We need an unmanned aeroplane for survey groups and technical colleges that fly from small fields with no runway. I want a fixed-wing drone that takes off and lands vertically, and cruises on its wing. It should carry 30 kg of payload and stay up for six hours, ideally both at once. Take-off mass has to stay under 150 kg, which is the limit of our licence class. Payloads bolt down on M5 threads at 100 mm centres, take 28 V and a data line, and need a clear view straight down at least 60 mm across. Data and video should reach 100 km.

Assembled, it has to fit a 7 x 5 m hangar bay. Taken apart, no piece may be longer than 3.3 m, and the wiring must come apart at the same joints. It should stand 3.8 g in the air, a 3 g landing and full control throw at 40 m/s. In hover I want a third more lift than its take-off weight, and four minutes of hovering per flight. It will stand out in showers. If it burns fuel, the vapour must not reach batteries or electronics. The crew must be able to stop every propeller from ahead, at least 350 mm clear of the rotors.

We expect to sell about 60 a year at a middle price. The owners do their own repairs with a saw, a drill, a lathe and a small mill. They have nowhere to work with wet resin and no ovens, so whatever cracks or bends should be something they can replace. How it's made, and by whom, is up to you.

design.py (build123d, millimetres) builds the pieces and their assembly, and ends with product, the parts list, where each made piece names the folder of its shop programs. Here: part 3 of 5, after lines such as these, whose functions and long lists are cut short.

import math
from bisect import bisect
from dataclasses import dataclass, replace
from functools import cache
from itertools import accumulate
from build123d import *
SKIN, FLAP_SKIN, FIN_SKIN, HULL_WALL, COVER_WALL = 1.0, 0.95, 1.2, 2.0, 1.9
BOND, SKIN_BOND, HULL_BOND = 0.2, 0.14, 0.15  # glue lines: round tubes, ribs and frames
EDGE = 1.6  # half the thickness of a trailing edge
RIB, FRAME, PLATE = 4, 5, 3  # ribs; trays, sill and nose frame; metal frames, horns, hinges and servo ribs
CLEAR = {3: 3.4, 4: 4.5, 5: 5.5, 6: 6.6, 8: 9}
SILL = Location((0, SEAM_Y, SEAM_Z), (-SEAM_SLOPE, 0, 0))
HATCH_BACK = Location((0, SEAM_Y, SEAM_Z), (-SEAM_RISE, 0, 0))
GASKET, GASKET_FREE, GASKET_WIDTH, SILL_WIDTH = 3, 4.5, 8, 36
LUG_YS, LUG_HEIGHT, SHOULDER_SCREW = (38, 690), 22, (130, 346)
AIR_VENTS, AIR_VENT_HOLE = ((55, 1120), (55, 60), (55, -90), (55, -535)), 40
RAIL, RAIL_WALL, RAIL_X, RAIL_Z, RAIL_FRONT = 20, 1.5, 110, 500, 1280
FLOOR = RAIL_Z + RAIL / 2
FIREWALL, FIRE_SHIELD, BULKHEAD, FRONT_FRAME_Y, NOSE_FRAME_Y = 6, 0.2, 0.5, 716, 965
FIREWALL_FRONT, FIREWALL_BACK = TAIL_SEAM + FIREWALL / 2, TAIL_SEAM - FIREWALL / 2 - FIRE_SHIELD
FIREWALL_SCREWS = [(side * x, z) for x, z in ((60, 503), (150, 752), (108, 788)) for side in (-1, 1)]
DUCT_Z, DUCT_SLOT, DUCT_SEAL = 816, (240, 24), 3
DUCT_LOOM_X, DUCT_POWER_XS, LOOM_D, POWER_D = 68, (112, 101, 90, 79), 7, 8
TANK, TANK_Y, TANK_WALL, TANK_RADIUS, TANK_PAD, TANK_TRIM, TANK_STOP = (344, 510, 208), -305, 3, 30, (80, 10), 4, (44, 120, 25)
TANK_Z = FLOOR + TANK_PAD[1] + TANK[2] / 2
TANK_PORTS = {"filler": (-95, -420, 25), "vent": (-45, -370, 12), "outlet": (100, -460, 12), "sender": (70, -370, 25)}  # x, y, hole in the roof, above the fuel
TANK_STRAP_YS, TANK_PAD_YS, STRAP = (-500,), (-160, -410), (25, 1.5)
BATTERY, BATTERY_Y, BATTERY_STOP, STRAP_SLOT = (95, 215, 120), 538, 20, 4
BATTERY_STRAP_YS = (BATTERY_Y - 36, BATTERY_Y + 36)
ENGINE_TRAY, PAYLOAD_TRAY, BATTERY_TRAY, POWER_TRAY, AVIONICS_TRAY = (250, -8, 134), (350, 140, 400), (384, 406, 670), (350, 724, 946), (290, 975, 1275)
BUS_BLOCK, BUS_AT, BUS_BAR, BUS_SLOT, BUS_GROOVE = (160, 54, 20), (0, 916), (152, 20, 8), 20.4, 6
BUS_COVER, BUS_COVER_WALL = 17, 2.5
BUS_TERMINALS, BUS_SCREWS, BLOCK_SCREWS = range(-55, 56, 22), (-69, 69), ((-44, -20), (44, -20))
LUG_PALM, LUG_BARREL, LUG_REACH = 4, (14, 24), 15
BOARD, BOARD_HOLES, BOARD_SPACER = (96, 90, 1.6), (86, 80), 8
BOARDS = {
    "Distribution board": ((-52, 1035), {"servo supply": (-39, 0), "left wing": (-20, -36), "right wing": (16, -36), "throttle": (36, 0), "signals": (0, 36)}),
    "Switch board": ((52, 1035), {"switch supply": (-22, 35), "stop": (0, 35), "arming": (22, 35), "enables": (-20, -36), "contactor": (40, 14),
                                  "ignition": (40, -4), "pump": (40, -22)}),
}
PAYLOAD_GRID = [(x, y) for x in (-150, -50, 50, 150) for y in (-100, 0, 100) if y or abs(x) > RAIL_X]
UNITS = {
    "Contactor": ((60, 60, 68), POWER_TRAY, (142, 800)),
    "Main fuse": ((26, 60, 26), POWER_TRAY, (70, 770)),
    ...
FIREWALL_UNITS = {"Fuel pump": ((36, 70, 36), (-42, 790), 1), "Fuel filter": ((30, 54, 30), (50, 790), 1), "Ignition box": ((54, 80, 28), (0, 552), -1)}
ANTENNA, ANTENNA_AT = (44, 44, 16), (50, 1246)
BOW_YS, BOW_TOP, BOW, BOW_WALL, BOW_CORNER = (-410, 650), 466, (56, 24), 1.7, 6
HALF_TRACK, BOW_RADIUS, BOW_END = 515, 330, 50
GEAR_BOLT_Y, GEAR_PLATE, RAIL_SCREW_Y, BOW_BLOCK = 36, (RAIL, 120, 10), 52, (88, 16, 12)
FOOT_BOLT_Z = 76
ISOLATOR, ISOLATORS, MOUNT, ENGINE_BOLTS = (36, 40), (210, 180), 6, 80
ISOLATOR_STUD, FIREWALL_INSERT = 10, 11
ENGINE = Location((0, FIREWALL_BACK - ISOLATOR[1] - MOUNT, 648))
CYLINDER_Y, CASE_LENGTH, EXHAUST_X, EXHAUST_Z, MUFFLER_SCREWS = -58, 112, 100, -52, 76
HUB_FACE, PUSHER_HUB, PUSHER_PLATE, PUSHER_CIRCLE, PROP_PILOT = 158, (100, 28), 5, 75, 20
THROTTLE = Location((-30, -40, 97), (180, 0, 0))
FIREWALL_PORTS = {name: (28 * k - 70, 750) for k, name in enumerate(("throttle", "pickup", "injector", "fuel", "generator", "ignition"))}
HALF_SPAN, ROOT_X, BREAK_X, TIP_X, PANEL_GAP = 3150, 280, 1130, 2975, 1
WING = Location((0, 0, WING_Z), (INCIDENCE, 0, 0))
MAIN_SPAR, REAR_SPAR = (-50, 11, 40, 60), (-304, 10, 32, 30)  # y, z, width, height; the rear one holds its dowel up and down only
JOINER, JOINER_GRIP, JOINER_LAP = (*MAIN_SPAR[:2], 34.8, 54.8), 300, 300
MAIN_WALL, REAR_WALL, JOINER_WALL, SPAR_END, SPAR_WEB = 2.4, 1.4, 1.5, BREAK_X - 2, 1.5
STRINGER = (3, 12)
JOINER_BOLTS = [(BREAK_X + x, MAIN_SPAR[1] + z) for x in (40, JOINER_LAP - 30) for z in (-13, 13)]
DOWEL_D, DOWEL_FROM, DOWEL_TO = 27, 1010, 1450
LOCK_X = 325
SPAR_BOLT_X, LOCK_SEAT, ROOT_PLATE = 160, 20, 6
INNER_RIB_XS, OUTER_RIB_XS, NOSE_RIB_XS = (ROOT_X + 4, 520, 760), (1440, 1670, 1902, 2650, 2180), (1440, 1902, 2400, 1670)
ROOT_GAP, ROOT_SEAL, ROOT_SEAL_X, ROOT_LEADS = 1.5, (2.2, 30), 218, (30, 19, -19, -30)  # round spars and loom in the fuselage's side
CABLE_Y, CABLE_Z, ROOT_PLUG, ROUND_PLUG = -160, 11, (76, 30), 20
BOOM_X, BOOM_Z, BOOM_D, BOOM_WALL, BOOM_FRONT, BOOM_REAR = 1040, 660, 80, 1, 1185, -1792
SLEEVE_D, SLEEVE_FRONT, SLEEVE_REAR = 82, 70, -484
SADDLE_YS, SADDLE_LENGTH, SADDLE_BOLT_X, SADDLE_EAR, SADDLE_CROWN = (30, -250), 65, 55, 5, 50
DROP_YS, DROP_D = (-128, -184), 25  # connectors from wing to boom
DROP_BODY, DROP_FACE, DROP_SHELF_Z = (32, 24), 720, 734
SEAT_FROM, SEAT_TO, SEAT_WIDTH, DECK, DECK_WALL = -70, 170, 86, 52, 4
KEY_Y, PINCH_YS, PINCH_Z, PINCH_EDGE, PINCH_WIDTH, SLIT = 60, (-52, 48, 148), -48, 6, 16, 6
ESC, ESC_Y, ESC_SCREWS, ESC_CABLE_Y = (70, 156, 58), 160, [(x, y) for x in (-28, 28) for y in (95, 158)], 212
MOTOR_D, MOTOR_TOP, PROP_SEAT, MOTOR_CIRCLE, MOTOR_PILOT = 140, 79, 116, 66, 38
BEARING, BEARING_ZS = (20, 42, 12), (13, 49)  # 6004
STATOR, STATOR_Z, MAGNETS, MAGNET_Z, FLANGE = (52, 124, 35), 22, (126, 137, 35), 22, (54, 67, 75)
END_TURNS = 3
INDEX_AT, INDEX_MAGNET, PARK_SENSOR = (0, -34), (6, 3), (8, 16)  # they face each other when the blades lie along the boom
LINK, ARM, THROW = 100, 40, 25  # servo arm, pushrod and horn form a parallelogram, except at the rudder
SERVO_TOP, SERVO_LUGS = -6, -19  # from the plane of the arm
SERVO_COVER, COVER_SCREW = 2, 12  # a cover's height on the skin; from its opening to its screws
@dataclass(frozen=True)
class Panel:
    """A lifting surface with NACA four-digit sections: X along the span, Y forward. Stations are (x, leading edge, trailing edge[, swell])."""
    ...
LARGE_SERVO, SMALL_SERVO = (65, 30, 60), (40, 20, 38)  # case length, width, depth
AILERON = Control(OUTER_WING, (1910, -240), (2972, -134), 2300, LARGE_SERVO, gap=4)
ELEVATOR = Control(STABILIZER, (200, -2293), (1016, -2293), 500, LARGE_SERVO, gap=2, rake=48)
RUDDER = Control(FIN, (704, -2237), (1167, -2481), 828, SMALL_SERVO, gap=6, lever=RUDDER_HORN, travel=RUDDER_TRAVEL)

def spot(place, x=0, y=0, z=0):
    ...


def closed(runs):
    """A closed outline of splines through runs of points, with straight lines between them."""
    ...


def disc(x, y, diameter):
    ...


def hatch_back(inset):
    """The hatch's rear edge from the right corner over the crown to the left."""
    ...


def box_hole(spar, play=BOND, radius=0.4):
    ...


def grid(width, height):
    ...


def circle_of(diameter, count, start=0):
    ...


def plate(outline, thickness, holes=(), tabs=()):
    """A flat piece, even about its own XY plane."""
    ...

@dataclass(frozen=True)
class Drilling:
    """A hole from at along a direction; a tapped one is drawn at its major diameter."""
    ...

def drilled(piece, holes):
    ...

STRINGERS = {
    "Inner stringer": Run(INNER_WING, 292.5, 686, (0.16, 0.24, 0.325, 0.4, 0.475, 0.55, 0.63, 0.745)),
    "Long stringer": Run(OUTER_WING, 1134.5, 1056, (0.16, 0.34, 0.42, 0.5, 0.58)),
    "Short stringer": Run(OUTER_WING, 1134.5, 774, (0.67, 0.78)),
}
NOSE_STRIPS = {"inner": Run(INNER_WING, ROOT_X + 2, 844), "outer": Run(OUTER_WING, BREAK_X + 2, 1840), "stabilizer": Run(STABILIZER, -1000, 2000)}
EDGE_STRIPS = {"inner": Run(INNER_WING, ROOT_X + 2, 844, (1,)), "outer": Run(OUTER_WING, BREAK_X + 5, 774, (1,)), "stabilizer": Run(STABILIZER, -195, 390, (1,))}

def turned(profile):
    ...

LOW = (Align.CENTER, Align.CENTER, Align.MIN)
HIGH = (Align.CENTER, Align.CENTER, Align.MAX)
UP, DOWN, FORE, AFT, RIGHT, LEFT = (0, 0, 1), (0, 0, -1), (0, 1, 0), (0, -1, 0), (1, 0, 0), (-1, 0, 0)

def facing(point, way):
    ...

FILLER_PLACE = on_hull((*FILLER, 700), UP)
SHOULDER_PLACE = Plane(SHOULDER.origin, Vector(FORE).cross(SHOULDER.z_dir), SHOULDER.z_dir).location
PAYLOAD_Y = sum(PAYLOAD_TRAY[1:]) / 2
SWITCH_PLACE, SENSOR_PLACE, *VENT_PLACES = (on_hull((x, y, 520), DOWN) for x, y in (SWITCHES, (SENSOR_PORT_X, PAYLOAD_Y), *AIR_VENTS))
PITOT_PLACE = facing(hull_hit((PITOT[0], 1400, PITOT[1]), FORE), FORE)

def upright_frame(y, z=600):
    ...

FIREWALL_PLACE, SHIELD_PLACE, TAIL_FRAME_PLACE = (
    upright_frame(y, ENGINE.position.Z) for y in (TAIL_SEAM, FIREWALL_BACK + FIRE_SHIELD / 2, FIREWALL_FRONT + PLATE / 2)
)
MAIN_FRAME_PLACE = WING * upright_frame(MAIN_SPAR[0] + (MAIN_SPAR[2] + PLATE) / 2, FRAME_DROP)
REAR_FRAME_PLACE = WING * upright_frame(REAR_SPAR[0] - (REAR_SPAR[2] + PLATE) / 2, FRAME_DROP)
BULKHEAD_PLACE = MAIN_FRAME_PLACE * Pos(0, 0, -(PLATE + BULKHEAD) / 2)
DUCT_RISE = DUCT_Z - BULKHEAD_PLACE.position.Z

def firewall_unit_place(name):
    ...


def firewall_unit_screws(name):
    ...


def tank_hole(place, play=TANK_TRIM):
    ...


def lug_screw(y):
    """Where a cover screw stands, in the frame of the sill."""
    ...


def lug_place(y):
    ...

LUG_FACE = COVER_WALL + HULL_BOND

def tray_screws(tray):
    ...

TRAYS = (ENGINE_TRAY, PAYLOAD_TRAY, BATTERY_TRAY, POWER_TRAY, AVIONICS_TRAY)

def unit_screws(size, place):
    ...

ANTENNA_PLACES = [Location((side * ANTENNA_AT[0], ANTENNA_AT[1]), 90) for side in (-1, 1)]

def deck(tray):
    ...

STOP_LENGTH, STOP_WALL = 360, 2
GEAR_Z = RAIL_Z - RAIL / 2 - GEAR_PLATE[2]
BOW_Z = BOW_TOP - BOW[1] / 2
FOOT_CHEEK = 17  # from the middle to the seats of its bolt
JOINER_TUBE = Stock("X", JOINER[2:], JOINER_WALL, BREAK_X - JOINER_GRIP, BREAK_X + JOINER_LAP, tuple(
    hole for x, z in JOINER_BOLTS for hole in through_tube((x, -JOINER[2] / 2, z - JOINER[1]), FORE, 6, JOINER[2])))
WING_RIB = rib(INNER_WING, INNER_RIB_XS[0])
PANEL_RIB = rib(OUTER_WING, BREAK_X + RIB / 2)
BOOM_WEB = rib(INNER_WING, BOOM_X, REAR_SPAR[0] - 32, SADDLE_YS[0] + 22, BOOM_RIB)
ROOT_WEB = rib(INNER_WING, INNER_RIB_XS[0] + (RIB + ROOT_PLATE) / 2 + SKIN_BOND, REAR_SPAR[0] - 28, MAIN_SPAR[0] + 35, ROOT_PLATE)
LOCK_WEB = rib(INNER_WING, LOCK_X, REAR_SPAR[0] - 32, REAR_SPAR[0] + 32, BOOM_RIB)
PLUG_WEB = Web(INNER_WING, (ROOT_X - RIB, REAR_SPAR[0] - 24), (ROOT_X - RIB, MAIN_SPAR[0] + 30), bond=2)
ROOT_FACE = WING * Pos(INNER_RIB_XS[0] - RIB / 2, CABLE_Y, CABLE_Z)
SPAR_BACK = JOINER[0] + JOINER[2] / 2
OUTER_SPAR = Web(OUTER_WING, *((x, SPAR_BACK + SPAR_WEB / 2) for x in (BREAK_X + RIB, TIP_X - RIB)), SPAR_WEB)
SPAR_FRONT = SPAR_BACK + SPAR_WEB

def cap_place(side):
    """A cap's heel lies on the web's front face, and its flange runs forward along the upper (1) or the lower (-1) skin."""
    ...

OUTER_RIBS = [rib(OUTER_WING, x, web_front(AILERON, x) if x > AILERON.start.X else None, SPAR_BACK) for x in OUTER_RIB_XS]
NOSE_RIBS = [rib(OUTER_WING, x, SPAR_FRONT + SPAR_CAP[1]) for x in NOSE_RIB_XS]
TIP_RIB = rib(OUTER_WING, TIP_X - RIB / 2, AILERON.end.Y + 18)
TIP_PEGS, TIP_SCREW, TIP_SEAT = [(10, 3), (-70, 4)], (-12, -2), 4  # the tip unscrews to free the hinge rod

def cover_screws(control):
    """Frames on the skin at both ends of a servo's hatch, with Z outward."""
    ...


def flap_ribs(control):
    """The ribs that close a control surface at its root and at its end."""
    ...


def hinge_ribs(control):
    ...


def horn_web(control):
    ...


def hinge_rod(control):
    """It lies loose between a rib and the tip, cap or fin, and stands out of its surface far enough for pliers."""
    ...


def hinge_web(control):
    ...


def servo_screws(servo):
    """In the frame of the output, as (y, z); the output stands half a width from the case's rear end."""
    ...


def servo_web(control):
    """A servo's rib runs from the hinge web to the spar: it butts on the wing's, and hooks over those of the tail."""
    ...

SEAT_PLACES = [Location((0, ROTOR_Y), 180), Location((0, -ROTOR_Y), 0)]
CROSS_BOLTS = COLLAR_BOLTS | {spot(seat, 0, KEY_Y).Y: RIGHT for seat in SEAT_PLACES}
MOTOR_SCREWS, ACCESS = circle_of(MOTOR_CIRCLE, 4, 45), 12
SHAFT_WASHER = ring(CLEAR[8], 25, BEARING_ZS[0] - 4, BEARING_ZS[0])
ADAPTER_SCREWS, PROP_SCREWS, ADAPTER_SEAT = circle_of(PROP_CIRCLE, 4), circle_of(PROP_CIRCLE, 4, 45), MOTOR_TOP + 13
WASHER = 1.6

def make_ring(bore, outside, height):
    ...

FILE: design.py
def make_round_unit(*steps, bore=0):
    """A bought round part from steps (diameter, z from, z to)."""
    with BuildPart() as part:
        for diameter, z0, z1 in steps:
            with Locations((0, 0, z0)):
                Cylinder(diameter / 2, z1 - z0, align=LOW)
        if bore:
            Hole(bore / 2)
    return part.part


LIP = 2


def make_grommet(hole, wall, bore):
    return make_round_unit((hole + 1.6, -wall - LIP, -wall), (hole, -wall, 0), (hole + 6, 0, LIP), bore=bore)


UNIT_FOOT = 3


def make_unit(size, whip=0, ports=20):
    width, length, height = size
    with BuildPart() as part:
        Box(width, length, height, align=LOW)
        fillet(part.edges().filter_by(Axis.Z), 0.45 * width if width == length else 4)
        Box(16, length + 22, UNIT_FOOT, align=LOW)
        with Locations(unit_screws(size, Pos())):
            Hole(CLEAR[4] / 2)
        with Locations((0, 0, height)):
            Box(ports, 26, 5, align=LOW)
        if whip:
            with Locations((0, length / 2 - 12, height)):
                Cylinder(5, whip, align=LOW)
    return part.part


def make_cable_lug():
    with BuildPart() as part:
        with BuildSketch():
            SlotCenterPoint((0, LUG_REACH / 2), (0, LUG_REACH), LUG_BARREL[0] + 1)
            Circle(3.2, mode=Mode.SUBTRACT)
        extrude(amount=LUG_PALM)
        with Locations((0, LUG_REACH)):
            Cylinder(LUG_BARREL[0] / 2, LUG_BARREL[1], align=LOW)
    return part.part


def make_air_vent():  # its hood opens along X: forward on an inlet, aft on an outlet
    body = make_round_unit((AIR_VENT_HOLE - BOND, -HULL_WALL, 1), (AIR_VENT_HOLE + 8, 0, 2))
    with BuildPart() as part:
        add(body)
        with Locations((0, 0, 2)):
            Cone(AIR_VENT_HOLE / 2 + 1, AIR_VENT_HOLE / 2 - 1, 16, align=LOW)
        with Locations((0, 0, 16.5)):
            Cylinder(AIR_VENT_HOLE / 2 - 2.5, 20, align=HIGH, mode=Mode.SUBTRACT)
            Box(AIR_VENT_HOLE, 30, 14, align=(Align.MIN, Align.CENTER, Align.MAX), mode=Mode.SUBTRACT)
    return part.part


def make_tank_trim():  # it lines the rear frame's edge, and cradles the tank at mid-length
    inside, groove, lip = (tank_hole(REAR_FRAME_PLACE, play) for play in (0, TANK_TRIM, TANK_TRIM + 1))
    body, frame = plate(lip, PLATE + 5, [inside]), plate(tank_hole(REAR_FRAME_PLACE, 10), PLATE, [groove])
    with BuildPart() as part:
        add(body)
        add(frame, mode=Mode.SUBTRACT)
    return part.part


def make_lift_battery():
    with BuildPart() as part:
        Box(*BATTERY, align=LOW)
        fillet(part.edges().filter_by(Axis.Y), 4)
        with Locations((0, 0, BATTERY[2])):
            Box(64, 24, 10, align=LOW)
    return part.part


def make_strap(circles):
    """Webbing drawn tight round corners (x, z, radius), counterclockwise."""
    with BuildPart() as part:
        for growth, mode in ((STRAP[1], Mode.ADD), (0, Mode.SUBTRACT)):
            tangents = []
            for (x0, z0, r0), (x1, z1, r1) in zip(circles, [*circles[1:], circles[0]]):
                angle = math.atan2(z1 - z0, x1 - x0) - math.acos((r0 - r1) / math.hypot(x1 - x0, z1 - z0))
                tangents.append([Vector(x, z) + Vector(math.cos(angle), math.sin(angle)) * (r + growth) for x, z, r in ((x0, z0, r0), (x1, z1, r1))])
            with BuildSketch(Plane.XZ):
                with BuildLine():
                    for (start, end), (following, _) in zip(tangents, [*tangents[1:], tangents[0]]):
                        Line(start, end)
                        TangentArc(end, following, tangent=end - start)
                make_face()
            extrude(amount=STRAP[0] / 2, both=True, mode=mode)
    return part.part


UNDER_RAIL = (RAIL_X + RAIL / 2, RAIL_Z - RAIL / 2, 0.1)
TANK_STRAP = [UNDER_RAIL, *((TANK[0] / 2 - TANK_RADIUS, TANK_Z + side * (TANK[2] / 2 - TANK_RADIUS), TANK_RADIUS) for side in (-1, 1))]
TANK_STRAP += [(-x, z, radius) for x, z, radius in TANK_STRAP[::-1]]
BATTERY_XS = sorted(side * (STRAP_SLOT / 2 + share * BATTERY[0]) for side in (-1, 1) for share in (0.5, 1.5))
BATTERY_STRAP = [
    (STRAP_SLOT / 2, FLOOR, 0.1), (RAIL_X - RAIL / 2, *UNDER_RAIL[1:]), UNDER_RAIL, (BATTERY_TRAY[0] / 2, FLOOR, 0.1),
    *((x, FLOOR + FRAME + BATTERY[2] - 4, 4) for x in (BATTERY_TRAY[0] / 2 - 4, STRAP_SLOT / 2 + 4))]


def make_hatch_seal():  # the edges of fuselage and cover together squeeze it by about 30%
    path = Edge.make_spline([point + Plane(HATCH_BACK).z_dir * 1.5 for point in hatch_back(1.4)])
    with BuildPart() as part:
        with BuildSketch(Plane(path @ 0, z_dir=path % 0)):
            Circle(2)
        sweep(path=path)
    return part.part


def root_seal(size, holes):  # the fuselage's side presses 0.7 into the sponge
    return plate(box_hole((0, 0, *size), ROOT_SEAL[0], 4.7), ROOT_SEAL[1], holes)


def make_spar_seal(spar, way):
    """Tape on three sides of a spar; its frame closes the fourth."""
    width, height = spar[2:]
    return root_seal((width, height), [box_hole(size, 0, 0.1) for size in ((way * 2, 0, width + 4, height), (way * width, 0, width, 2 * height))])


def make_loom_seal():
    return root_seal(ROOT_PLUG, [disc(0, 0, LOOM_D), *(disc(y, 0, POWER_D) for y in ROOT_LEADS)])


PILOT = 10  # a plug's chamfered nose centres its floating contacts before they meet


def make_root_connector(plug):
    with BuildPart() as part:
        with BuildSketch(Plane.YZ):
            RectangleRounded(ROOT_PLUG[0] + 4 * plug, ROOT_PLUG[1] + 4 * plug, 4)
        extrude(amount=-20 if plug else 20)
        with BuildSketch(Plane.YZ):
            RectangleRounded(*(size - 6 - 0.6 * plug for size in ROOT_PLUG), 4)
        extrude(amount=PILOT, mode=Mode.ADD if plug else Mode.SUBTRACT)
        if plug:
            chamfer(part.edges().group_by(Axis.X)[-1], 2)
    return part.part


def make_drop_plug():
    seat, body = BOOM_Z + SLEEVE_D / 2 - DROP_FACE, DROP_BODY[0] / 2
    shank = (DROP_D - BOND) / 2
    return turned([(0, seat - 8), (shank, seat - 8), (shank, seat), (body, seat), (body, 0), (shank, 0), (shank, PILOT - 2), (shank - 2, PILOT), (0, PILOT)])


def make_drop_socket():
    return drilled(make_ring(0, *DROP_BODY), [Drilling((0, 0, 0), UP, DROP_D + 0.4, PILOT)])


def make_servo_case(servo):  # its output stands on X
    length, width, depth = servo
    with BuildPart() as part:
        with Locations((SERVO_TOP - depth / 2, (length - width) / 2)):
            Box(depth, length, width)
        fillet(part.edges().filter_by(Axis.X), 2)
        with BuildSketch(Plane.YZ.offset(SERVO_LUGS)):
            with Locations(((length - width) / 2, 0)):
                RectangleRounded(length + 16, width - 2, 2)
            with Locations(servo_screws(servo)):
                Circle(CLEAR[3] / 2, mode=Mode.SUBTRACT)
        extrude(amount=PLATE)
        with BuildSketch(Plane.YZ.offset(SERVO_TOP)):
            Circle(4.05)
        extrude(amount=-10, mode=Mode.SUBTRACT)
    return part.part


def make_servo_output(arm=ARM):
    with BuildPart() as part:
        with BuildSketch(Plane.YZ.offset(SERVO_TOP - 9.9)):
            Circle(4)
        extrude(amount=9.9 - SERVO_TOP + (0 if arm else 4))
        if not arm:  # the spline that enters the throttle valve
            with BuildSketch(Plane.YZ):
                RegularPolygon(2.8, 6)
            extrude(amount=11)
        else:
            with BuildSketch(Plane.YZ):
                Circle(7)
                SlotCenterPoint((0, -arm / 2), (0, -arm), 8)
                with Locations((0, -arm)):
                    Circle(1.55, mode=Mode.SUBTRACT)
            extrude(amount=PLATE / 2, both=True)
    return part.part


BALL_WIDTH = 7


def make_pushrod():  # its eyes turn on the two balls
    with BuildPart() as part:
        with Locations((0, LINK / 2)):
            Cylinder(1.5, LINK, rotation=(90, 0, 0))
            with GridLocations(0, LINK - 24, 1, 2):
                Cylinder(2.4, 18, rotation=(90, 0, 0))
            with GridLocations(0, LINK, 1, 2):
                Cylinder(5, 5, rotation=(0, 90, 0))
                Sphere(3.55, rotation=(0, 90, 0), mode=Mode.SUBTRACT)
    return part.part


def make_link_ball():
    with BuildPart() as part:
        Sphere(3.5)
        Cylinder(2.3, BALL_WIDTH)
        Hole(1.55)
    return part.part


def make_motor_stator():  # 36 wound teeth on a thin yoke, carried by a spider: 880 g of iron, 435 of copper, 85 of aluminium
    bore, outside, height = STATOR
    with BuildPart() as part:
        with BuildSketch():
            Circle(48)
            Circle(43.5, mode=Mode.SUBTRACT)
            Circle(bore / 2 + 2)
            with PolarLocations(36, 6, 30):
                Rectangle(18, 3)
            with PolarLocations(outside / 2 - 7.6, 36):
                Rectangle(15, 4.5)
            Circle(bore / 2, mode=Mode.SUBTRACT)
        extrude(amount=height)
        chamfer(part.edges().filter_by(GeomType.CIRCLE).group_by(SortBy.RADIUS)[0], 0.5)
        for z in (-END_TURNS, height):
            with BuildSketch(Plane.XY.offset(z)):
                Circle(outside / 2 - 2)
                Circle(49, mode=Mode.SUBTRACT)
            extrude(amount=END_TURNS)
    return part.part


def make_speed_controller():
    with BuildPart() as part:
        with Locations((0, ESC_Y)):
            Box(*ESC, align=LOW)
        fillet(part.edges().filter_by(Axis.Z), 6)
        with Locations((0, ESC_Y, ESC[2])), GridLocations(8, 0, 5, 1):  # cooling fins
            Box(4, ESC[1], 14, align=HIGH, mode=Mode.SUBTRACT)
        with Locations([(x, y, ESC[2]) for x, y in ESC_SCREWS]):
            CounterBoreHole(CLEAR[4] / 2, 4.5, ESC[2] - 6)
    return part.part


# A lift rotor gives 356 N at 2400 rpm and 20 N m, and 535 N at 2900 rpm and 30 N m: together 1.5 times the take-off weight.
BLADE_CAMBER = 0.04
# radius and chord over the tip radius, thickness over chord, angle
BLADE = [
    (0.03, 0.05, 0.5, 0), (0.1, 0.07, 0.33, 14), (0.2, 0.125, 0.16, 21), (0.32, 0.155, 0.11, 19), (0.46, 0.16, 0.09, 15), (0.6, 0.145, 0.08, 12),
    (0.74, 0.118, 0.08, 10), (0.86, 0.086, 0.08, 9), (0.95, 0.054, 0.09, 8), (1, 0.024, 0.12, 8)
]


def make_propeller(diameter, hub, holes, hole, spin=1, coarse=1):
    """Two blades that push along Z; with spin 1 they turn counterclockwise."""
    sections = []
    for radius, chord, thickness, angle in BLADE:
        half = chord * diameter / 4
        section = Panel(((0, half, -half), (1, half, -half)), thickness, BLADE_CAMBER)
        runs = [
            [(radius * diameter / 2, spin * y, side * (z - 0.35 * EDGE * (1 - y / half))) for y, z in section.runs(0, side, count=12)[0][::side]]
            for side in (1, -1)
        ]
        sections.append(closed(runs).rotate(Axis.X, spin * coarse * angle))
    blade = Solid.make_loft(sections)
    with BuildPart() as part:
        Cylinder(hub[0] / 2, hub[1], rotation=(0, 0, 90))
        with PolarLocations(0, 2):
            add(blade)
        Hole(PROP_PILOT / 2)
        with Locations(holes):
            Hole(hole / 2)
    return part.part


GENERATOR_Y, CRANK_D = CASE_LENGTH + 4, 30

def make_engine():
    with BuildPart() as cylinder:
        with BuildSketch(Plane.YZ.offset(30)):
            with Locations((CYLINDER_Y, 0)):
                Circle(33)
        extrude(amount=160)
        with BuildSketch(*(Plane.YZ.offset(x) for x in range(62, 186, 11))):
            with Locations((CYLINDER_Y, 0)):
                RectangleRounded(90, 96, 22)
        extrude(amount=4)
        with Locations(facing((190, CYLINDER_Y, 0), RIGHT)):  # plug cap
            Cylinder(14, 34, align=LOW)
        with BuildSketch(Plane.XY.offset(EXHAUST_Z)):
            with Locations((EXHAUST_X, CYLINDER_Y)):
                RectangleRounded(28, 88, 5)
        extrude(amount=24)
        with Locations((EXHAUST_X, CYLINDER_Y, EXHAUST_Z)), GridLocations(0, MUFFLER_SCREWS, 1, 2):
            Cylinder(2.5, 20, align=LOW, mode=Mode.SUBTRACT)
        mirror(about=Plane.YZ)
    with BuildPart() as part:
        with BuildSketch(Plane.XZ):
            Circle(51)
        extrude(amount=CASE_LENGTH)
        with BuildSketch(Plane.XZ):
            RectangleRounded(ENGINE_BOLTS + 26, ENGINE_BOLTS + 26, 13)
            with GridLocations(ENGINE_BOLTS, ENGINE_BOLTS, 2, 2):
                Circle(4, mode=Mode.SUBTRACT)
        extrude(amount=16)
        add(cylinder.part)
        with Locations((0, THROTTLE.position.Y, 40)):  # reed block
            Box(50, 40, 18, align=LOW)
        with Locations((0, -66, -40)):  # oil pump and crank pickup
            Box(56, 60, 84, align=HIGH)
        with Locations(facing((0, -90, -108), (0, -5, -2))):
            Cylinder(7, 62, align=LOW)
        with Locations(facing((0, -CASE_LENGTH, 0), FORE)):
            Cylinder(CRANK_D / 2 + 0.05, 60, align=LOW, mode=Mode.SUBTRACT)
    return part.part


def make_crankshaft():  # Z runs aft from the engine's mount
    body = make_round_unit((CRANK_D, CASE_LENGTH - 59.9, HUB_FACE), (PUSHER_HUB[0], HUB_FACE - 14, HUB_FACE), (PROP_PILOT - 0.05, HUB_FACE, HUB_FACE + 18))
    return drilled(body, [Drilling((x, y, HUB_FACE), DOWN, 8, 14) for x, y in circle_of(PUSHER_CIRCLE, 6)])


def make_generator_rotor():
    return turned([(51, GENERATOR_Y), (56, GENERATOR_Y), (56, HUB_FACE - 14), (CRANK_D / 2, HUB_FACE - 14), (CRANK_D / 2, HUB_FACE - 19), (51, HUB_FACE - 19)])


def make_engine_isolator():
    return drilled(make_round_unit((8, -ISOLATOR_STUD, 0), (ISOLATOR[0], 0, ISOLATOR[1])), [Drilling((0, 0, ISOLATOR[1]), DOWN, 8, 12)])


def make_air_filter():
    return turned([(21, 0), (25, 0), (25, 5), (34, 7), (32, 34), (27, 39), (0, 39), (0, 8), (21, 8)])


def make_muffler():
    with BuildPart() as part:
        with Locations((0, 0, -5)):
            Cylinder(32, 72, align=HIGH)
        fillet(part.edges().filter_by(GeomType.CIRCLE), 10)
        Box(28, 88, 5, align=HIGH)
        with GridLocations(0, MUFFLER_SCREWS, 1, 2):
            Hole(CLEAR[5] / 2)
        with Locations((0, -18, -40)):
            Cylinder(7, 129, align=HIGH)
            Cylinder(6, 129, align=HIGH, mode=Mode.SUBTRACT)
    return part.part


THROAT_X, THROAT = -THROTTLE.position.X, 34  # in the frame of the throttle servo: Y aft, Z down


def make_throttle_body():
    with BuildPart() as part:
        with Locations((THROAT_X, 0, 8)):
            Box(50, 38, 62)
        with Locations((THROAT_X, 0, 0)):
            Cylinder(21, 48, rotation=(-90, 0, 0), align=LOW)
            Cylinder(THROAT / 2, 48, rotation=(-90, 0, 0), align=LOW, mode=Mode.SUBTRACT)
            Cylinder(THROAT / 2, 17.5, rotation=(90, 0, 0), align=LOW, mode=Mode.SUBTRACT)
        with BuildSketch(Plane.XY):  # the servo's bracket
            Polygon(
                (6, -19), (6, 19), (8, 19), (8, 39), (SERVO_LUGS + PLATE, 39), (SERVO_LUGS + PLATE, 31), (2, 31), (2, -11), (SERVO_LUGS + PLATE, -11),
                (SERVO_LUGS + PLATE, -19), align=None
            )
        extrude(amount=9, both=True)
        with BuildSketch(Plane.YZ.offset(SERVO_LUGS + PLATE)):
            with Locations(servo_screws(SMALL_SERVO)):
                Circle(1.5)
        extrude(amount=10, mode=Mode.SUBTRACT)
        with BuildSketch(Plane.YZ):
            Circle(4.05)
        extrude(amount=THROAT_X + 22, mode=Mode.SUBTRACT)
    return part.part


def make_throttle_valve():  # shut as drawn
    with BuildPart() as part:
        with BuildSketch(Plane.YZ.offset(4)):
            Circle(4)
        extrude(amount=THROAT_X + 17.9)
        with Locations((THROAT_X, 0, 0)):
            Cylinder(THROAT / 2 - 0.2, 1.5, rotation=(90, 0, 0))
        with BuildSketch(Plane.YZ):
            RegularPolygon(2.8, 6)
        extrude(amount=12, mode=Mode.SUBTRACT)
    return part.part


# ---------------------------------------------------------------- places, joins and order of assembly

# All bolts have nylon-insert nuts; screws in tapped metal are thread-locked.
PLACES, BODIES, JOINS, JOINTS, LOOPS, DRIVES, CABLES = {}, {"frame": []}, [], [], [], [], []
HANDS = {1: "Right", -1: "Left"}


class Bench:
    """One subassembly, built step by step. With hand -1 all that it places is mirrored in the aircraft's centre plane."""

    def __init__(self, name, hand=1, body=None):
        self.name, self.hand, self.body, self.steps = name.lower(), hand, body, []

    def side(self, vector):
        x, y, z = vector
        return [round(v, 4) for v in (self.hand * x, y, z)]

    def copy(self, name, place, flip="x", body=None):
        """Places one copy. flip: the piece's own axis that a mirrored copy turns round."""
        plane = Plane(place)
        signs = [self.hand if flip == axis else 1 for axis in "xz"]
        origin, x_dir, z_dir = (Vector(self.hand * v.X, v.Y, v.Z) for v in (plane.origin, plane.x_dir * signs[0], plane.z_dir * signs[1]))
        PLACES.setdefault(name, []).append(Plane(origin, x_dir, z_dir).location)
        copy = f"{name}-{len(PLACES[name])}"
        if body or self.body:
            BODIES.setdefault(body or self.body, []).append(copy)
        return copy

    def step(self, copies, way, travel):
        self.steps.append({"put": list(copies)} | ({"from": self.side(way), "travel": travel} if any("put" in step for step in self.steps) else {}))

    def put(self, name, places, way=UP, travel=150, flip="x", body=None, **joins):
        """Fits one copy or several from that way; joins name the kind and the copies that each is joined to."""
        copies = [self.copy(name, place, flip, body) for place in (places if isinstance(places, list) else [places])]
        self.step(copies, way, travel)
        JOINS.extend([copy, other, kind] for copy in copies for kind, others in joins.items() for other in ([others] if isinstance(others, str) else others))
        return copies if isinstance(places, list) else copies[0]

    def flat(self, name, places, way=UP, travel=150, **words):
        return self.put(name, places, way, travel, "z", **words)

    def drive(self, name, places, travel=70, **words):
        """Fits screws, nuts or washers along their own axis."""
        return self.put(name, places, Plane(places[0]).z_dir, travel, **words)

    def bolt(self, name, places, grip, travel=70, washer=False, **words):
        size = name.split()[-1].partition("x")[0]
        self.drive(name, places, travel, **words)
        far = [place * Pos(0, 0, -grip) * Rot(180, 0, 0) for place in places]
        if washer:
            self.drive(f"Washer {size}", far, 25, **words)
        self.drive(f"Nut {size}", [place * Pos(0, 0, WASHER * washer) for place in far], 25, **words)

    def strap(self, name, ys, *around, turn=0):
        for y in ys:
            copy = self.copy(name, Location((0, y), turn))
            self.steps.append({"put": [copy], "in_place": "tied"})
            JOINS.extend([copy, other, "tie"] for other in around)

    def bring(self, bench, way=UP, travel=150, path=None):
        self.steps.append({"group": bench.name, "steps": bench.steps})
        if path:
            self.steps.append({"put": [f"@{bench.name}"], "path": [self.side(move) for move in path]})
        else:
            self.step([f"@{bench.name}"], way, travel)

    def hinge(self, name, place, axis, on="frame", **words):
        JOINTS.append({"name": name, "type": "hinge", "on": on, "moves": name, "at": self.side(place.position), "axis": self.side(axis), **words})


def drive(joint, by, rated, peak, speed):
    DRIVES.append({"joint": joint, "by": by, "rated": rated, "peak": peak, "speed": speed})


def unit_place(name):
    return Pos(*UNITS[name][2], FLOOR + FRAME)


def fit_units(bench, units):
    screws = []
    for name, size, place in units:
        bench.put(name, place)
        screws += [facing((*p, place.position.Z - FRAME), DOWN) for p in unit_screws(size, place)]
    bench.bolt("Button screw M4x16", screws, FRAME + UNIT_FOOT)


def equipped(name, tray):
    bench = Bench(name)
    bench.put(name, Pos(0, 0, FLOOR + deck(tray) / 2))
    if units := [(unit, size, unit_place(unit)) for unit, (size, on, _) in UNITS.items() if on == tray]:
        fit_units(bench, units)
    return bench


BUS_PLACE = Pos(*BUS_AT, FLOOR + FRAME)
BUS_TOP = BUS_BLOCK[2] - BUS_GROOVE + BUS_BAR[2]
BOARD_PLACES = {name: Pos(*at, FLOOR + FRAME + BOARD_SPACER) for name, (at, _) in BOARDS.items()}


def build_trays():
    engine, payload, battery, power, avionics = map(equipped, ("Engine tray", "Payload tray", "Battery tray", "Power tray", "Avionics tray"), TRAYS)
    power.put("Bus block", BUS_PLACE)
    power.drive("Button screw M4x16", [BUS_PLACE * facing((x, y, -FRAME), DOWN) for x, y in BLOCK_SCREWS])
    bar = BUS_PLACE * Pos(0, 0, BUS_TOP)
    power.put("Bus bar", bar * Pos(0, 0, -BUS_BAR[2] / 2))
    power.drive("Button screw M4x16", [bar * Pos(x, 0) for x in BUS_SCREWS])
    power.drive("Cable lug", [bar * Pos(x, 0) for x in BUS_TERMINALS])
    power.drive("Screw M6x16", [bar * Pos(x, 0, LUG_PALM) for x in BUS_TERMINALS])
    power.put("Bus cover", BUS_PLACE * Pos(0, 0, BUS_BLOCK[2]))
    power.drive("Button screw M4x10", [BUS_PLACE * Pos(x, y, BUS_BLOCK[2] + BUS_COVER_WALL) for x, y in BLOCK_SCREWS])
    # Inserts are drawn at the root of their knurl; the load pulls their flange onto the wood
    payload.drive("Payload insert", [facing((x, PAYLOAD_Y + y, FLOOR), DOWN) for x, y in PAYLOAD_GRID], press="Payload tray-1")
    fit_units(avionics, [("Satellite antenna", ANTENNA, Pos(0, 0, FLOOR + FRAME) * place) for place in ANTENNA_PLACES])
    for name, place in BOARD_PLACES.items():
        avionics.drive("Board spacer", [place * Pos(x, y, -BOARD_SPACER) for x, y in grid(*BOARD_HOLES)])
        avionics.put(name, place)
        avionics.bolt("Screw M3x20", [place * Pos(x, y, BOARD[2]) for x, y in grid(*BOARD_HOLES)], BOARD[2] + BOARD_SPACER + FRAME)
    return engine, payload, battery, power, avionics


def tank_port(name):
    return Pos(*TANK_PORTS[name][:2], TANK_Z + TANK[2] / 2)


def build_fuselage(main):
    frames = [main.put("Main frame", MAIN_FRAME_PLACE)]
    frames.append(main.put("Vapour bulkhead", BULKHEAD_PLACE, FORE, glue=frames[0]))
    main.put("Bulkhead seal", BULKHEAD_PLACE * Pos(0, DUCT_RISE, -(BULKHEAD + DUCT_SEAL) / 2), FORE, glue=frames[1])
    main.put("Tank stop", MAIN_FRAME_PLACE * Pos(0, TANK_Z - MAIN_FRAME_PLACE.position.Z, (PLATE + TANK_STOP[2]) / 2), AFT, glue=frames[0])
    rails = main.put("Keel rail", [Pos(x, 0, RAIL_Z) for x in (RAIL_X, -RAIL_X)], FORE, 620, glue=frames[0])
    for x, rail in zip((RAIL_X, -RAIL_X), rails):
        main.put("Rail doubler", Pos(x, 0, RAIL_Z), AFT, 320, glue=rail)
    for name, place, way in (
        ("Rear frame", REAR_FRAME_PLACE, AFT), ("Tail frame", TAIL_FRAME_PLACE, AFT), ("Front frame", upright_frame(FRONT_FRAME_Y), FORE),
        ("Nose frame", upright_frame(NOSE_FRAME_Y), FORE)
    ):
        frames.append(main.put(name, place, way, 720, glue=rails))
        if name == "Rear frame":
            main.put("Tank trim", place, AFT, 320, snap=frames[-1])
    main.drive("Rivet nut", [facing((x, FIREWALL_FRONT, z), AFT) for x, z in FIREWALL_SCREWS], crimp="Tail frame-1")
    for side, rail in zip((RAIL_X, -RAIL_X), rails):  # rivet nuts are drawn without the bulge that setting gives them
        main.drive("Rivet nut", [Pos(x, y, FLOOR) for tray in TRAYS for x, y in tray_screws(tray) if x == side], crimp=rail)
    main.put("Gear plate", [Pos(x, y, GEAR_Z + GEAR_PLATE[2] / 2) for y in BOW_YS for x in (RAIL_X, -RAIL_X)], DOWN)
    for name, bow, z in zip(("Button screw M5x30", "Screw M5x12"), BOW_YS, (FLOOR, FLOOR - RAIL + RAIL_WALL)):
        main.drive(name, [Pos(x, bow + y, z) for x, y in grid(2 * RAIL_X, 2 * RAIL_SCREW_Y)], 400)
    for name, spar, way, wall in (("Main spar", MAIN_SPAR, 1, MAIN_WALL), ("Rear spar", REAR_SPAR, -1, REAR_WALL)):
        main.put(name, WING * Pos(0, *spar[:2]), Plane(WING).z_dir)
        seats = [WING * facing((x, spar[0] + way * (spar[2] / 2 - wall), spar[1]), (0, -way, 0)) for x in (-SPAR_BOLT_X, SPAR_BOLT_X)]
        main.bolt("Screw M8x20", seats, wall + PLATE + BULKHEAD * (spar is MAIN_SPAR), washer=True)

    for x, rail in zip((RAIL_X, -RAIL_X), rails):
        main.put("Tank pad", [Pos(x, y, FLOOR + TANK_PAD[1] / 2) for y in TANK_PAD_YS], UP, 400, glue=rail)

    for tray in build_trays():
        main.bring(tray, UP, 400)
    main.put("Battery stop", [Pos(0, BATTERY_Y, FLOOR + FRAME) * Rot(0, 0, turn) * Pos(0, BATTERY[1] / 2) for turn in (0, 180)])
    main.drive("Button screw M4x16", [Pos(x, y, FLOOR + deck(tray) + STOP_WALL * (tray == BATTERY_TRAY)) for tray in TRAYS for x, y in tray_screws(tray)], 400)
    packs = [main.put("Lift battery", Pos(x, BATTERY_Y, FLOOR + FRAME), UP, 400) for x in BATTERY_XS]
    main.strap("Battery strap", BATTERY_STRAP_YS, *packs[2:], rails[0])
    main.strap("Battery strap", BATTERY_STRAP_YS, *packs[:2], rails[1], turn=180)
    sill = main.put("Hatch sill", SILL * Pos(0, 0, -FRAME / 2), UP, 400)

    seal_place = lambda hand, y, z: WING * Pos(hand * ROOT_SEAL_X, y, z) * Plane.YZ.location
    for hand in HANDS:
        for name, spar in (("Main spar", MAIN_SPAR), ("Rear spar", REAR_SPAR)):
            main.put(f"{name} seal", seal_place(hand, *spar[:2]), (hand, 0, 0), 1000, glue=f"{name}-1")
    straps = [main.put(f"{name} strap", Pos(), way) for name, way in (("Crown", UP), ("Keel", DOWN))]
    sides = [main.put(f"{label} fuselage side", Pos(), (hand, 0, 0), 1200, glue=[*frames, *straps, sill]) for hand, label in HANDS.items()]
    JOINS.append([*sides, "glue"])
    for hand, side in zip(HANDS, sides):
        main.put("Loom seal", seal_place(hand, CABLE_Y, CABLE_Z), (hand, 0, 0), glue=side)
    main.drive("Filler cap", [FILLER_PLACE], glue=sides[1])
    main.drive("Sensor window", [SENSOR_PLACE], glue=sides[0])
    for main.hand, side, switch in zip(HANDS, sides, ("Arming plug", "Ignition switch")):
        main.drive(switch, [SWITCH_PLACE])
        main.drive("Panel nut", [SWITCH_PLACE * facing((0, 0, -HULL_WALL - 0.15), DOWN)], 35)  # its rim bears on the curved wall
        for vent, way in zip(map(Plane, VENT_PLACES), (LEFT, RIGHT) * 2):
            main.drive("Air vent", [Plane(vent.origin, vent.z_dir.cross(Vector(way)), vent.z_dir).location], flip="y", glue=side)
        carrier = Bench(f"{HANDS[main.hand]} root plug", main.hand)
        holder = carrier.flat("Plug rib", WING * PLUG_WEB.place, glue=["Main spar-1", "Rear spar-1"])
        carrier.flat("Root plug", ROOT_FACE, RIGHT, glue=holder)
        main.bring(carrier, RIGHT, 900)
    main.hand = 1
    main.drive("Pitot probe", [PITOT_PLACE], glue=main.put("Pitot bush", PITOT_PLACE, AFT, 120, glue=sides[0]))
    for hand, label in HANDS.items():
        for name, y in zip(("Rear hatch lug", "Front hatch lug"), LUG_YS):
            bench = Bench(f"{label} {name}", hand)
            lug = bench.put(name, SILL * lug_place(y), flip="y", glue=sill)
            bench.drive("Lug insert", [SILL * lug_screw(y) * Pos(0, 0, -LUG_FACE)], press=lug)
            main.bring(bench, Plane(SILL).z_dir)
        bench = Bench(f"{label} shoulder lug", hand)
        bench.drive("Lug insert", [SHOULDER_PLACE * Pos(0, 0, -LUG_FACE)], press=bench.put(f"{label} shoulder lug", SHOULDER_PLACE, glue=sides[hand < 0]))
        main.bring(bench, DOWN, 60)
    main.drive("Hatch gasket", [SILL * Pos(0, 0, GASKET_FREE / 2)], 150, glue=sill)
    main.put("Hatch seal", Pos(), Plane(HATCH_BACK).z_dir, glue=sides)


def build_tank_bay(main):
    """Tank and firewall go in through the open tail of the finished shell, and come out that way."""
    tank = Bench("tank")
    shell = tank.put("Fuel tank", Pos(0, TANK_Y, TANK_Z))
    for opening, size, name in (
        ("filler", "Large", "Filler spigot"), ("vent", "Small", "Hose nipple"), ("outlet", "Small", "Hose nipple"), ("sender", "Large", "Fuel sender")
    ):
        tank.drive(name, [tank_port(opening)], TANK[2], press=tank.drive(f"{size} tank grommet", [tank_port(opening)], snap=shell))
    main.bring(tank, AFT, 620)
    main.strap("Tank strap", TANK_STRAP_YS, shell, "Keel rail-1", "Keel rail-2")

    bench = Bench("firewall")
    wall = bench.put("Firewall", FIREWALL_PLACE)
    bench.put("Fire shield", SHIELD_PLACE, AFT, glue=wall)
    on_face = lambda way, points: [facing((x, FIREWALL_FRONT if way > 0 else FIREWALL_BACK, z), (0, way, 0)) for x, z in points]
    studs = [(x, ENGINE.position.Z + z) for x, z in grid(*ISOLATORS)]
    bench.drive("Firewall insert", on_face(1, studs), press=wall)
    bench.drive("Cable gland", on_face(-1, FIREWALL_PORTS.values()))
    bench.drive("Gland nut", on_face(1, FIREWALL_PORTS.values()))
    bench.drive("Engine isolator", on_face(-1, studs))
    for name, (_, _, way) in FIREWALL_UNITS.items():
        bench.drive(name, [firewall_unit_place(name)])
        bench.bolt("Button screw M4x16", on_face(-way, firewall_unit_screws(name)), FIREWALL + FIRE_SHIELD + UNIT_FOOT)
    bench.put("Tank stop", upright_frame(FIREWALL_FRONT + TANK_STOP[2] / 2, TANK_Z), FORE, glue=wall)
    bench.put("Tail cap", Pos(), AFT, glue=wall)
    main.bring(bench, AFT)
    main.drive("Button screw M4x16", on_face(-1, FIREWALL_SCREWS))


def build_gear(main):
    for name, y in zip(("rear", "front"), BOW_YS):
        bench = Bench(f"{name} bow")
        bow = bench.put("Landing bow", Pos(0, y))
        for side in (1, -1):
            bench.put("Foot", Pos(side * HALF_TRACK, y), DOWN)
            bench.bolt("Button screw M5x40", [facing((side * (HALF_TRACK + FOOT_CHEEK), y, FOOT_BOLT_Z), (side, 0, 0))], 2 * FOOT_CHEEK)
        for turn, way in ((0, UP), (180, DOWN)):
            bench.put("Bow block", [Pos(x, y, BOW_Z) * Plane.YZ.location * Rot(0, 0, turn) for x in (RAIL_X, -RAIL_X)], way, 60, glue=bow)
        bolts = [Pos(x, y + dy, BOW_Z) for x, dy in grid(2 * RAIL_X, 2 * GEAR_BOLT_Y)]
        bench.drive("Gear spacer", [bolt * Pos(0, 0, BOW_BLOCK[1]) for bolt in bolts])
        main.bring(bench, DOWN)
        main.drive("Screw M6x50", [bolt * facing((0, 0, -BOW_BLOCK[1]), DOWN) for bolt in bolts])


CRANK = ENGINE * Rot(90, 0, 0)
PUSHER_PARK = -52


def build_engine(main):
    bench, hub = Bench("engine"), CRANK * Rot(0, 0, PUSHER_PARK)
    engine, crank = bench.copy("Engine", ENGINE), bench.copy("Crankshaft", hub, body="pusher")
    bench.step([engine, crank, bench.copy("Generator stator", CRANK * Pos(0, 0, CASE_LENGTH)), bench.copy("Generator rotor", hub, body="pusher"),
                bench.copy("Throttle body", ENGINE * THROTTLE), valve := bench.copy("Throttle valve", ENGINE * THROTTLE, body="throttle")], UP, 0)
    servo = [bench.copy("Throttle servo", ENGINE * THROTTLE), bench.copy("Throttle servo output", ENGINE * THROTTLE, body="throttle")]
    bench.step(servo, LEFT, 250)
    JOINS.append([servo[1], valve, "press"])  # a spline that slides into its socket
    bench.drive("Screw M3x8", [ENGINE * THROTTLE * facing((SERVO_LUGS, y, z), LEFT) for y, z in servo_screws(SMALL_SERVO)], 200)
    bench.drive("Air filter", [ENGINE * THROTTLE * facing((THROAT_X, 40, 0), FORE)], 120, clamp="Throttle body-1")
    bench.put("Engine mount", CRANK * Pos(0, 0, -MOUNT / 2), FORE)
    bench.drive("Screw M8x20", [CRANK * facing((x, z, -MOUNT), DOWN) for x, z in grid(ENGINE_BOLTS, ENGINE_BOLTS)])
    main.bring(bench, AFT)
    main.drive("Screw M8x16", [CRANK * Pos(x, z) for x, z in grid(*ISOLATORS)], 200)
    mufflers = [ENGINE * Pos(side * EXHAUST_X, CYLINDER_Y, EXHAUST_Z) for side in (1, -1)]
    main.put("Muffler", mufflers, DOWN)
    main.drive("Screw M5x20", [place * facing((0, side * MUFFLER_SCREWS / 2, -5), DOWN) for place in mufflers for side in (1, -1)], 180)
    main.put("Pusher propeller", hub * Pos(0, 0, HUB_FACE + PUSHER_HUB[1] / 2) * Rot(180, 0, 0), AFT, 70, body="pusher")
    main.drive("Pusher plate", [hub * Pos(0, 0, HUB_FACE + PUSHER_HUB[1] + PUSHER_PLATE / 2)], body="pusher")
    main.drive("Button screw M8x45", [hub * Pos(x, y, HUB_FACE + PUSHER_HUB[1] + PUSHER_PLATE) for x, y in circle_of(PUSHER_CIRCLE, 6)], body="pusher")
    main.hinge("pusher", CRANK * Pos(0, 0, CASE_LENGTH - 30), FORE)
    main.hinge("throttle", ENGINE * THROTTLE, RIGHT, range=[0, 80])
    drive("pusher", [engine, crank], 22, 30, 6500 * 6)
    drive("throttle", servo, 0.5, 1, 400)


def fit_servo(bench, frame, control, kind, label, lower, spar):
    """Lays the hinge web with its brackets and the servo in its rib into an open panel."""
    name, output, up = f"{label} {kind}".lower(), frame * control.horn * Pos(0, LINK), Plane(frame).z_dir
    bench.put("Nutplate", [frame * place * Pos(0, 0, -control.panel.wall - SKIN_BOND) for place in cover_screws(control)], up, glue=lower)
    hinges = Bench(f"{name} hinges", bench.hand)
    web = hinges.flat(f"{kind} hinge web", frame * hinge_web(control).place)
    hinges.flat("Hinge bracket", [frame * hinge * Plane.YZ.location for hinge in control.hinges], -Plane(output).y_dir, 40, glue=web)
    bench.bring(hinges, up)
    mount, size = Bench(f"{name} servo", bench.hand), "Large" if control.servo == LARGE_SERVO else "Small"
    servo_rib = mount.flat(f"{kind} servo rib", frame * servo_web(control).place, glue=[web, spar])
    servo = [mount.copy(f"{size} servo", output, "z"), mount.copy(f"{size} servo arm", output, "y", name)]
    mount.step(servo, Plane(output).x_dir, 80)
    mount.drive("Screw M3x8", [output * facing((SERVO_LUGS + PLATE, y, z), RIGHT) for y, z in servo_screws(control.servo)])
    bench.bring(mount, up)
    bench.hinge(name, output, Plane(output).x_dir * bench.hand, range=[-control.travel, control.travel])
    drive(name, servo, *((4, 6) if control.servo == LARGE_SERVO else (2, 4)), 400)
    return [web, servo_rib]


def fit_flap(bench, frame, control, kind, label):
    """Covers the servo, then builds its control surface, hangs it on its rod and links the two."""
    bench.put(f"{label} {kind.lower()} servo cover", frame, -Plane(frame).z_dir)
    for screw in cover_screws(control):
        bench.drive("Button screw M3x8", [frame * screw * Pos(0, 0, SERVO_COVER)])
    name, place, horn = f"{label} {kind}".lower(), frame * control.place, frame * control.horn
    surface, along, up = f"{name} surface", Plane(horn).x_dir, Plane(place).z_dir
    flap = Bench(surface, bench.hand, surface)
    lower, upper = (f"{kind} skin B", f"{kind} skin A")[:: bench.hand]
    lower = flap.flat(lower, place)
    ribs = [flap.flat(f"{kind} {part} rib", place * web.place, up, glue=lower) for part, web in zip(("root", "end"), flap_ribs(control))]
    for letter, web in zip("ABC", hinge_ribs(control)):
        ribs.append(flap.flat(f"{kind} hinge rib" + f" {letter}" * (control is not ELEVATOR), place * web.place, up, glue=lower))
    lever = flap.flat(f"{kind} horn", place * horn_web(control).place, (up - Plane(horn).y_dir * 0.45).normalized(), glue=lower)
    flap.flat(upper, place, up, glue=[lower, *ribs, lever])
    bench.bring(flap, path=[-Plane(horn).y_dir * (11 if control is RUDDER else 24), -Plane(place).y_dir * 200])
    bench.flat(f"{kind} hinge rod", frame * control.station(control.start.X), along, hinge_rod(control).end + 40)
    ends = {surface: horn * Pos(PLATE / 2, *control.eye), name: horn * Pos(PLATE / 2, LINK, -ARM)}
    balls = [bench.copy("Link ball", end * facing((BALL_WIDTH / 2, 0, 0), RIGHT), body=body) for body, end in ends.items()]
    bench.step([bench.copy("Pushrod", ends[surface] * Pos(BALL_WIDTH / 2, 0) * Rot(control.tilt, 0, 0), body=f"{name} pushrod"), *balls], -Plane(horn).z_dir, 80)
    for body, end in ends.items():
        bench.bolt("Screw M3x16", [end * facing((BALL_WIDTH, 0, 0), RIGHT)], BALL_WIDTH + PLATE, 30, body=body)
    bench.hinge(surface, frame * control.hinges[1], along * bench.hand)  # surface and pushrod take their range from the servo
    bench.hinge(f"{name} pushrod", ends[name] * Pos(BALL_WIDTH / 2, 0), along * bench.hand, on=name)
    LOOPS.append({"between": [f"{name} pushrod", surface], "at": bench.side(spot(ends[surface], BALL_WIDTH / 2)), "axis": bench.side(along)})


def fit_seam_strips(bench, frame, name, lower, nose=None):
    nose = bench.put(nose or f"{name.title()} nose strip", frame * NOSE_STRIPS[name].edge, Plane(frame).z_dir, glue=lower)
    return [nose, bench.put(f"{name.title()} edge strip", frame * EDGE_STRIPS[name].edge, Plane(frame).z_dir, glue=lower)]


def fit_stringers(bench, name, ribs, nose_ribs=None):
    run = STRINGERS[name]
    return [
        bench.drive(name, [WING * place * Pos(0, 0, -STRINGER[1] / 2)], glue=nose_ribs if nose_ribs and place.position.Y > SPAR_FRONT else ribs)[0]
        for place in run.places()
    ]


def build_inner_wing(hand, label):
    bench, up = Bench(f"{label} inner wing", hand), Plane(WING).z_dir
    lower = bench.put(f"{label} inner lower skin", WING)
    strips, at = fit_seam_strips(bench, WING, "inner", lower), lambda web, x: WING * Pos(x - web.a[0], 0) * web.place
    ribs = bench.flat("Wing rib", [at(WING_RIB, x) for x in INNER_RIB_XS], up, glue=lower)
    ribs += bench.flat("Boom rib", [at(BOOM_WEB, BOOM_X + side * SADDLE_BOLT_X) for side in (-1, 1)], UP, 200, glue=lower)
    ribs.append(bench.flat("Root plate", WING * ROOT_WEB.place, up, glue=[lower, ribs[0]]))
    ribs += [bench.flat("Lock rib", at(LOCK_WEB, LOCK_X), up, glue=lower), bench.flat("End rib", at(WING_RIB, BREAK_X - PANEL_GAP - RIB / 2), up, glue=lower)]
    bench.flat("Root socket", ROOT_FACE, LEFT, 160, glue=ribs[0])
    drop = Bench(f"{label} drop sockets", hand)
    shelf = drop.put("Drop shelf", Pos(BOOM_X, 0, DROP_SHELF_Z), glue=ribs[3:5])
    drop.put("Drop socket", [Pos(BOOM_X, y, DROP_FACE) for y in DROP_YS], glue=shelf)
    bench.bring(drop)
    strips += fit_stringers(bench, "Inner stringer", ribs[1:3])
    bench.drive("Panel socket", [WING * facing((BREAK_X - PANEL_GAP, CABLE_Y, CABLE_Z), RIGHT)], glue=ribs[-1])
    bench.put(f"{label} inner upper skin", WING, up, glue=[lower, *ribs, *strips])
    return bench


def build_outer_wing(hand, label):
    bench, up = Bench(f"{label} outer wing", hand), Plane(WING).z_dir
    lower = bench.put(f"{label} outer lower skin", WING)
    strips = fit_seam_strips(bench, WING, "outer", lower, f"{label} outer nose strip")
    spar, ahead = Bench(f"{label} outer spar", hand), Plane(WING).y_dir
    web = spar.flat("Outer spar", WING * OUTER_SPAR.place)
    joiner = spar.flat("Wing joiner", WING * Pos(0, *JOINER[:2]), -ahead, glue=web)
    spar.bolt("Screw M6x16", [WING * facing((x, SPAR_BACK - JOINER_WALL, z), AFT) for x, z in JOINER_BOLTS], JOINER_WALL + SPAR_WEB)
    caps = spar.put("Spar cap", [WING * cap_place(side) for side in (1, -1)], ahead, glue=web)
    noses = [spar.flat(f"Nose rib {letter}", WING * nose.place, ahead, glue=caps) for letter, nose in zip("ABCD", NOSE_RIBS)]
    root = spar.flat("Panel rib", WING * PANEL_RIB.place, LEFT, 340, glue=joiner)
    spar.drive("Panel plug", [WING * facing((BREAK_X, CABLE_Y, CABLE_Z), LEFT)], 340, glue=root)
    spar.flat("Joiner guide", WING * Pos(JOINER_TUBE.start, *JOINER[:2]), LEFT, glue=joiner)
    bench.bring(spar, up)
    ribs = [bench.flat(f"Outer rib {letter}", WING * rear.place, up, glue=web) for letter, rear in zip("ABCDE", OUTER_RIBS)]
    dowel = bench.flat("Wing dowel", WING * Pos(0, *REAR_SPAR[:2]), LEFT, 650, glue=[root, ribs[0]])
    bench.flat("Dowel guide", WING * Pos(DOWEL_FROM, *REAR_SPAR[:2]), LEFT, 250, glue=dowel)
    inside = [web, root, *noses, *ribs, *fit_servo(bench, WING, AILERON, "Aileron", label, lower, web), bench.flat("Tip rib", WING * TIP_RIB.place, up)]
    bench.put("Nutplate", WING * facing((TIP_X - RIB, *TIP_SCREW), RIGHT), up, glue=inside[-1])
    JOINS.extend([piece, lower, "glue"] for piece in (*inside, caps[1]) if "servo rib" not in piece)  # the servo's rib stands over its hatch
    strips += fit_stringers(bench, "Long stringer", ribs[:3], noses[:2]) + fit_stringers(bench, "Short stringer", ribs[:2])
    bench.put(f"{label} outer upper skin", WING, up, glue=[lower, *inside, caps[0], *strips])
    fit_flap(bench, WING, AILERON, "Aileron", label)
    bench.put(f"{label} wing tip", WING, RIGHT)
    bench.drive("Screw M3x16", [WING * facing((TIP_X + TIP_SEAT, *TIP_SCREW), RIGHT)], 220)
    return bench


def motor_place(seat):
    return Pos(BOOM_X, 0, BOOM_Z + DECK) * seat


def build_motor(hand, name, seat):
    bench, place = Bench(f"{name} motor", hand), motor_place(seat)
    at = lambda z: place * Pos(0, 0, z)
    base = bench.put("Motor base", place)
    rings = []
    for z in BEARING_ZS[::-1]:
        rings.append(bench.copy("Bearing inner ring", at(z), body=name))
        bench.step([rings[-1], outer := bench.copy("Bearing outer ring", at(z))], DOWN, 80)
        JOINS.append([outer, base, "press"])
        if len(rings) == 1:
            bench.put("Outer spacer", place, DOWN)
            bench.put("Inner spacer", place, DOWN, body=name)
    stator = bench.put("Motor stator", at(STATOR_Z), glue=base)
    bench.put("Park sensor", place * Pos(*INDEX_AT, STATOR_Z + STATOR[2]), glue=stator)
    bench.put("Motor shaft", place, body=name, press=rings)
    bench.put("Shaft washer", place, DOWN, body=name)
    bench.drive("Screw M8x16", [at(SHAFT_WASHER[0][1]) * Rot(180, 0, 0)], body=name)  # thread-locked; it clamps the inner rings and carries no torque
    bench.put("Pilot ring", place, DOWN)
    rotor = Bench(f"{name} bell", hand, name)
    bell = rotor.put("Motor bell", place)
    magnets = rotor.put("Magnet ring", at(MAGNET_Z), DOWN, glue=bell)
    rotor.put("Index magnet", place * Pos(*INDEX_AT, MOTOR_TOP - INDEX_MAGNET[1]), glue=bell)
    bench.bring(rotor)
    bench.put("Prop adapter", place, body=name)
    bench.drive("Screw M5x25", [place * Pos(x, y, ADAPTER_SEAT) for x, y in ADAPTER_SCREWS], body=name)
    bench.seat = bench.put("Motor seat", at(-DECK), DOWN)
    bench.drive("Screw M6x16", [place * facing((x, y, -DECK_WALL), DOWN) for x, y in MOTOR_SCREWS], 140)
    bench.hinge(name, at(BEARING_ZS[1]), UP)
    drive(name, [stator, magnets], 23, 35, 2900 * 6)
    return bench


def rotors(hand):
    return [(f"{end} {HANDS[hand].lower()} rotor", seat, hand * spin) for end, seat, spin in zip(("front", "rear"), SEAT_PLACES, (1, -1))]

def build_boom(hand, label):
    bench, axis = Bench(f"{label} boom", hand), Pos(BOOM_X, 0, BOOM_Z)
    boom = bench.put("Boom", axis)
    sleeve = bench.put("Boom sleeve", axis, FORE, 1700, glue=boom)
    bench.drive("Boom ring", [axis * facing((0, SLEEVE_REAR, 0), AFT)], 1350, glue=boom)
    bench.drive("Drop plug", [Pos(BOOM_X, y, DROP_FACE) for y in DROP_YS], glue=sleeve)  # their leads are drawn in first; all far plugs pass the holes
    bench.put("Saddle half", [axis * Pos(0, y) for y in SADDLE_YS], glue=sleeve)
    bench.drive("Boom grommet", [axis * seat * Pos(0, ESC_CABLE_Y, BOOM_D / 2) for seat in SEAT_PLACES], snap=boom)
    for y, way in CROSS_BOLTS.items():
        bench.put("Cross sleeve", axis * Plane((0, y, 0), way, FORE).location, way, 100, glue=boom)
    for (name, seat, _), way in zip(rotors(hand), (FORE, AFT)):
        bench.bring(motor := build_motor(hand, name, seat), way, 950)
        bench.bolt("Screw M6x95", [axis * seat * facing((SEAT_WIDTH / 2, KEY_Y, 0), RIGHT)], SEAT_WIDTH, 120)
        bench.bolt("Screw M5x25", [axis * seat * facing((PINCH_WIDTH / 2, y, PINCH_Z), RIGHT) for y in PINCH_YS], PINCH_WIDTH)
        JOINS.append([motor.seat, boom, "clamp"])
        place = motor_place(seat)  # the plug belongs to the boom's loom, and is mated before the controller is set down
        bench.step([bench.copy("Speed controller", place), bench.copy("Controller plug", place * Pos(0, ESC_CABLE_Y))], UP, 150)
        bench.drive("Screw M4x12", [place * Pos(x, y, 6) for x, y in ESC_SCREWS])
    bench.drive("Boom plug", [axis * facing((0, BOOM_FRONT, 0), FORE)], glue=boom)
    return bench
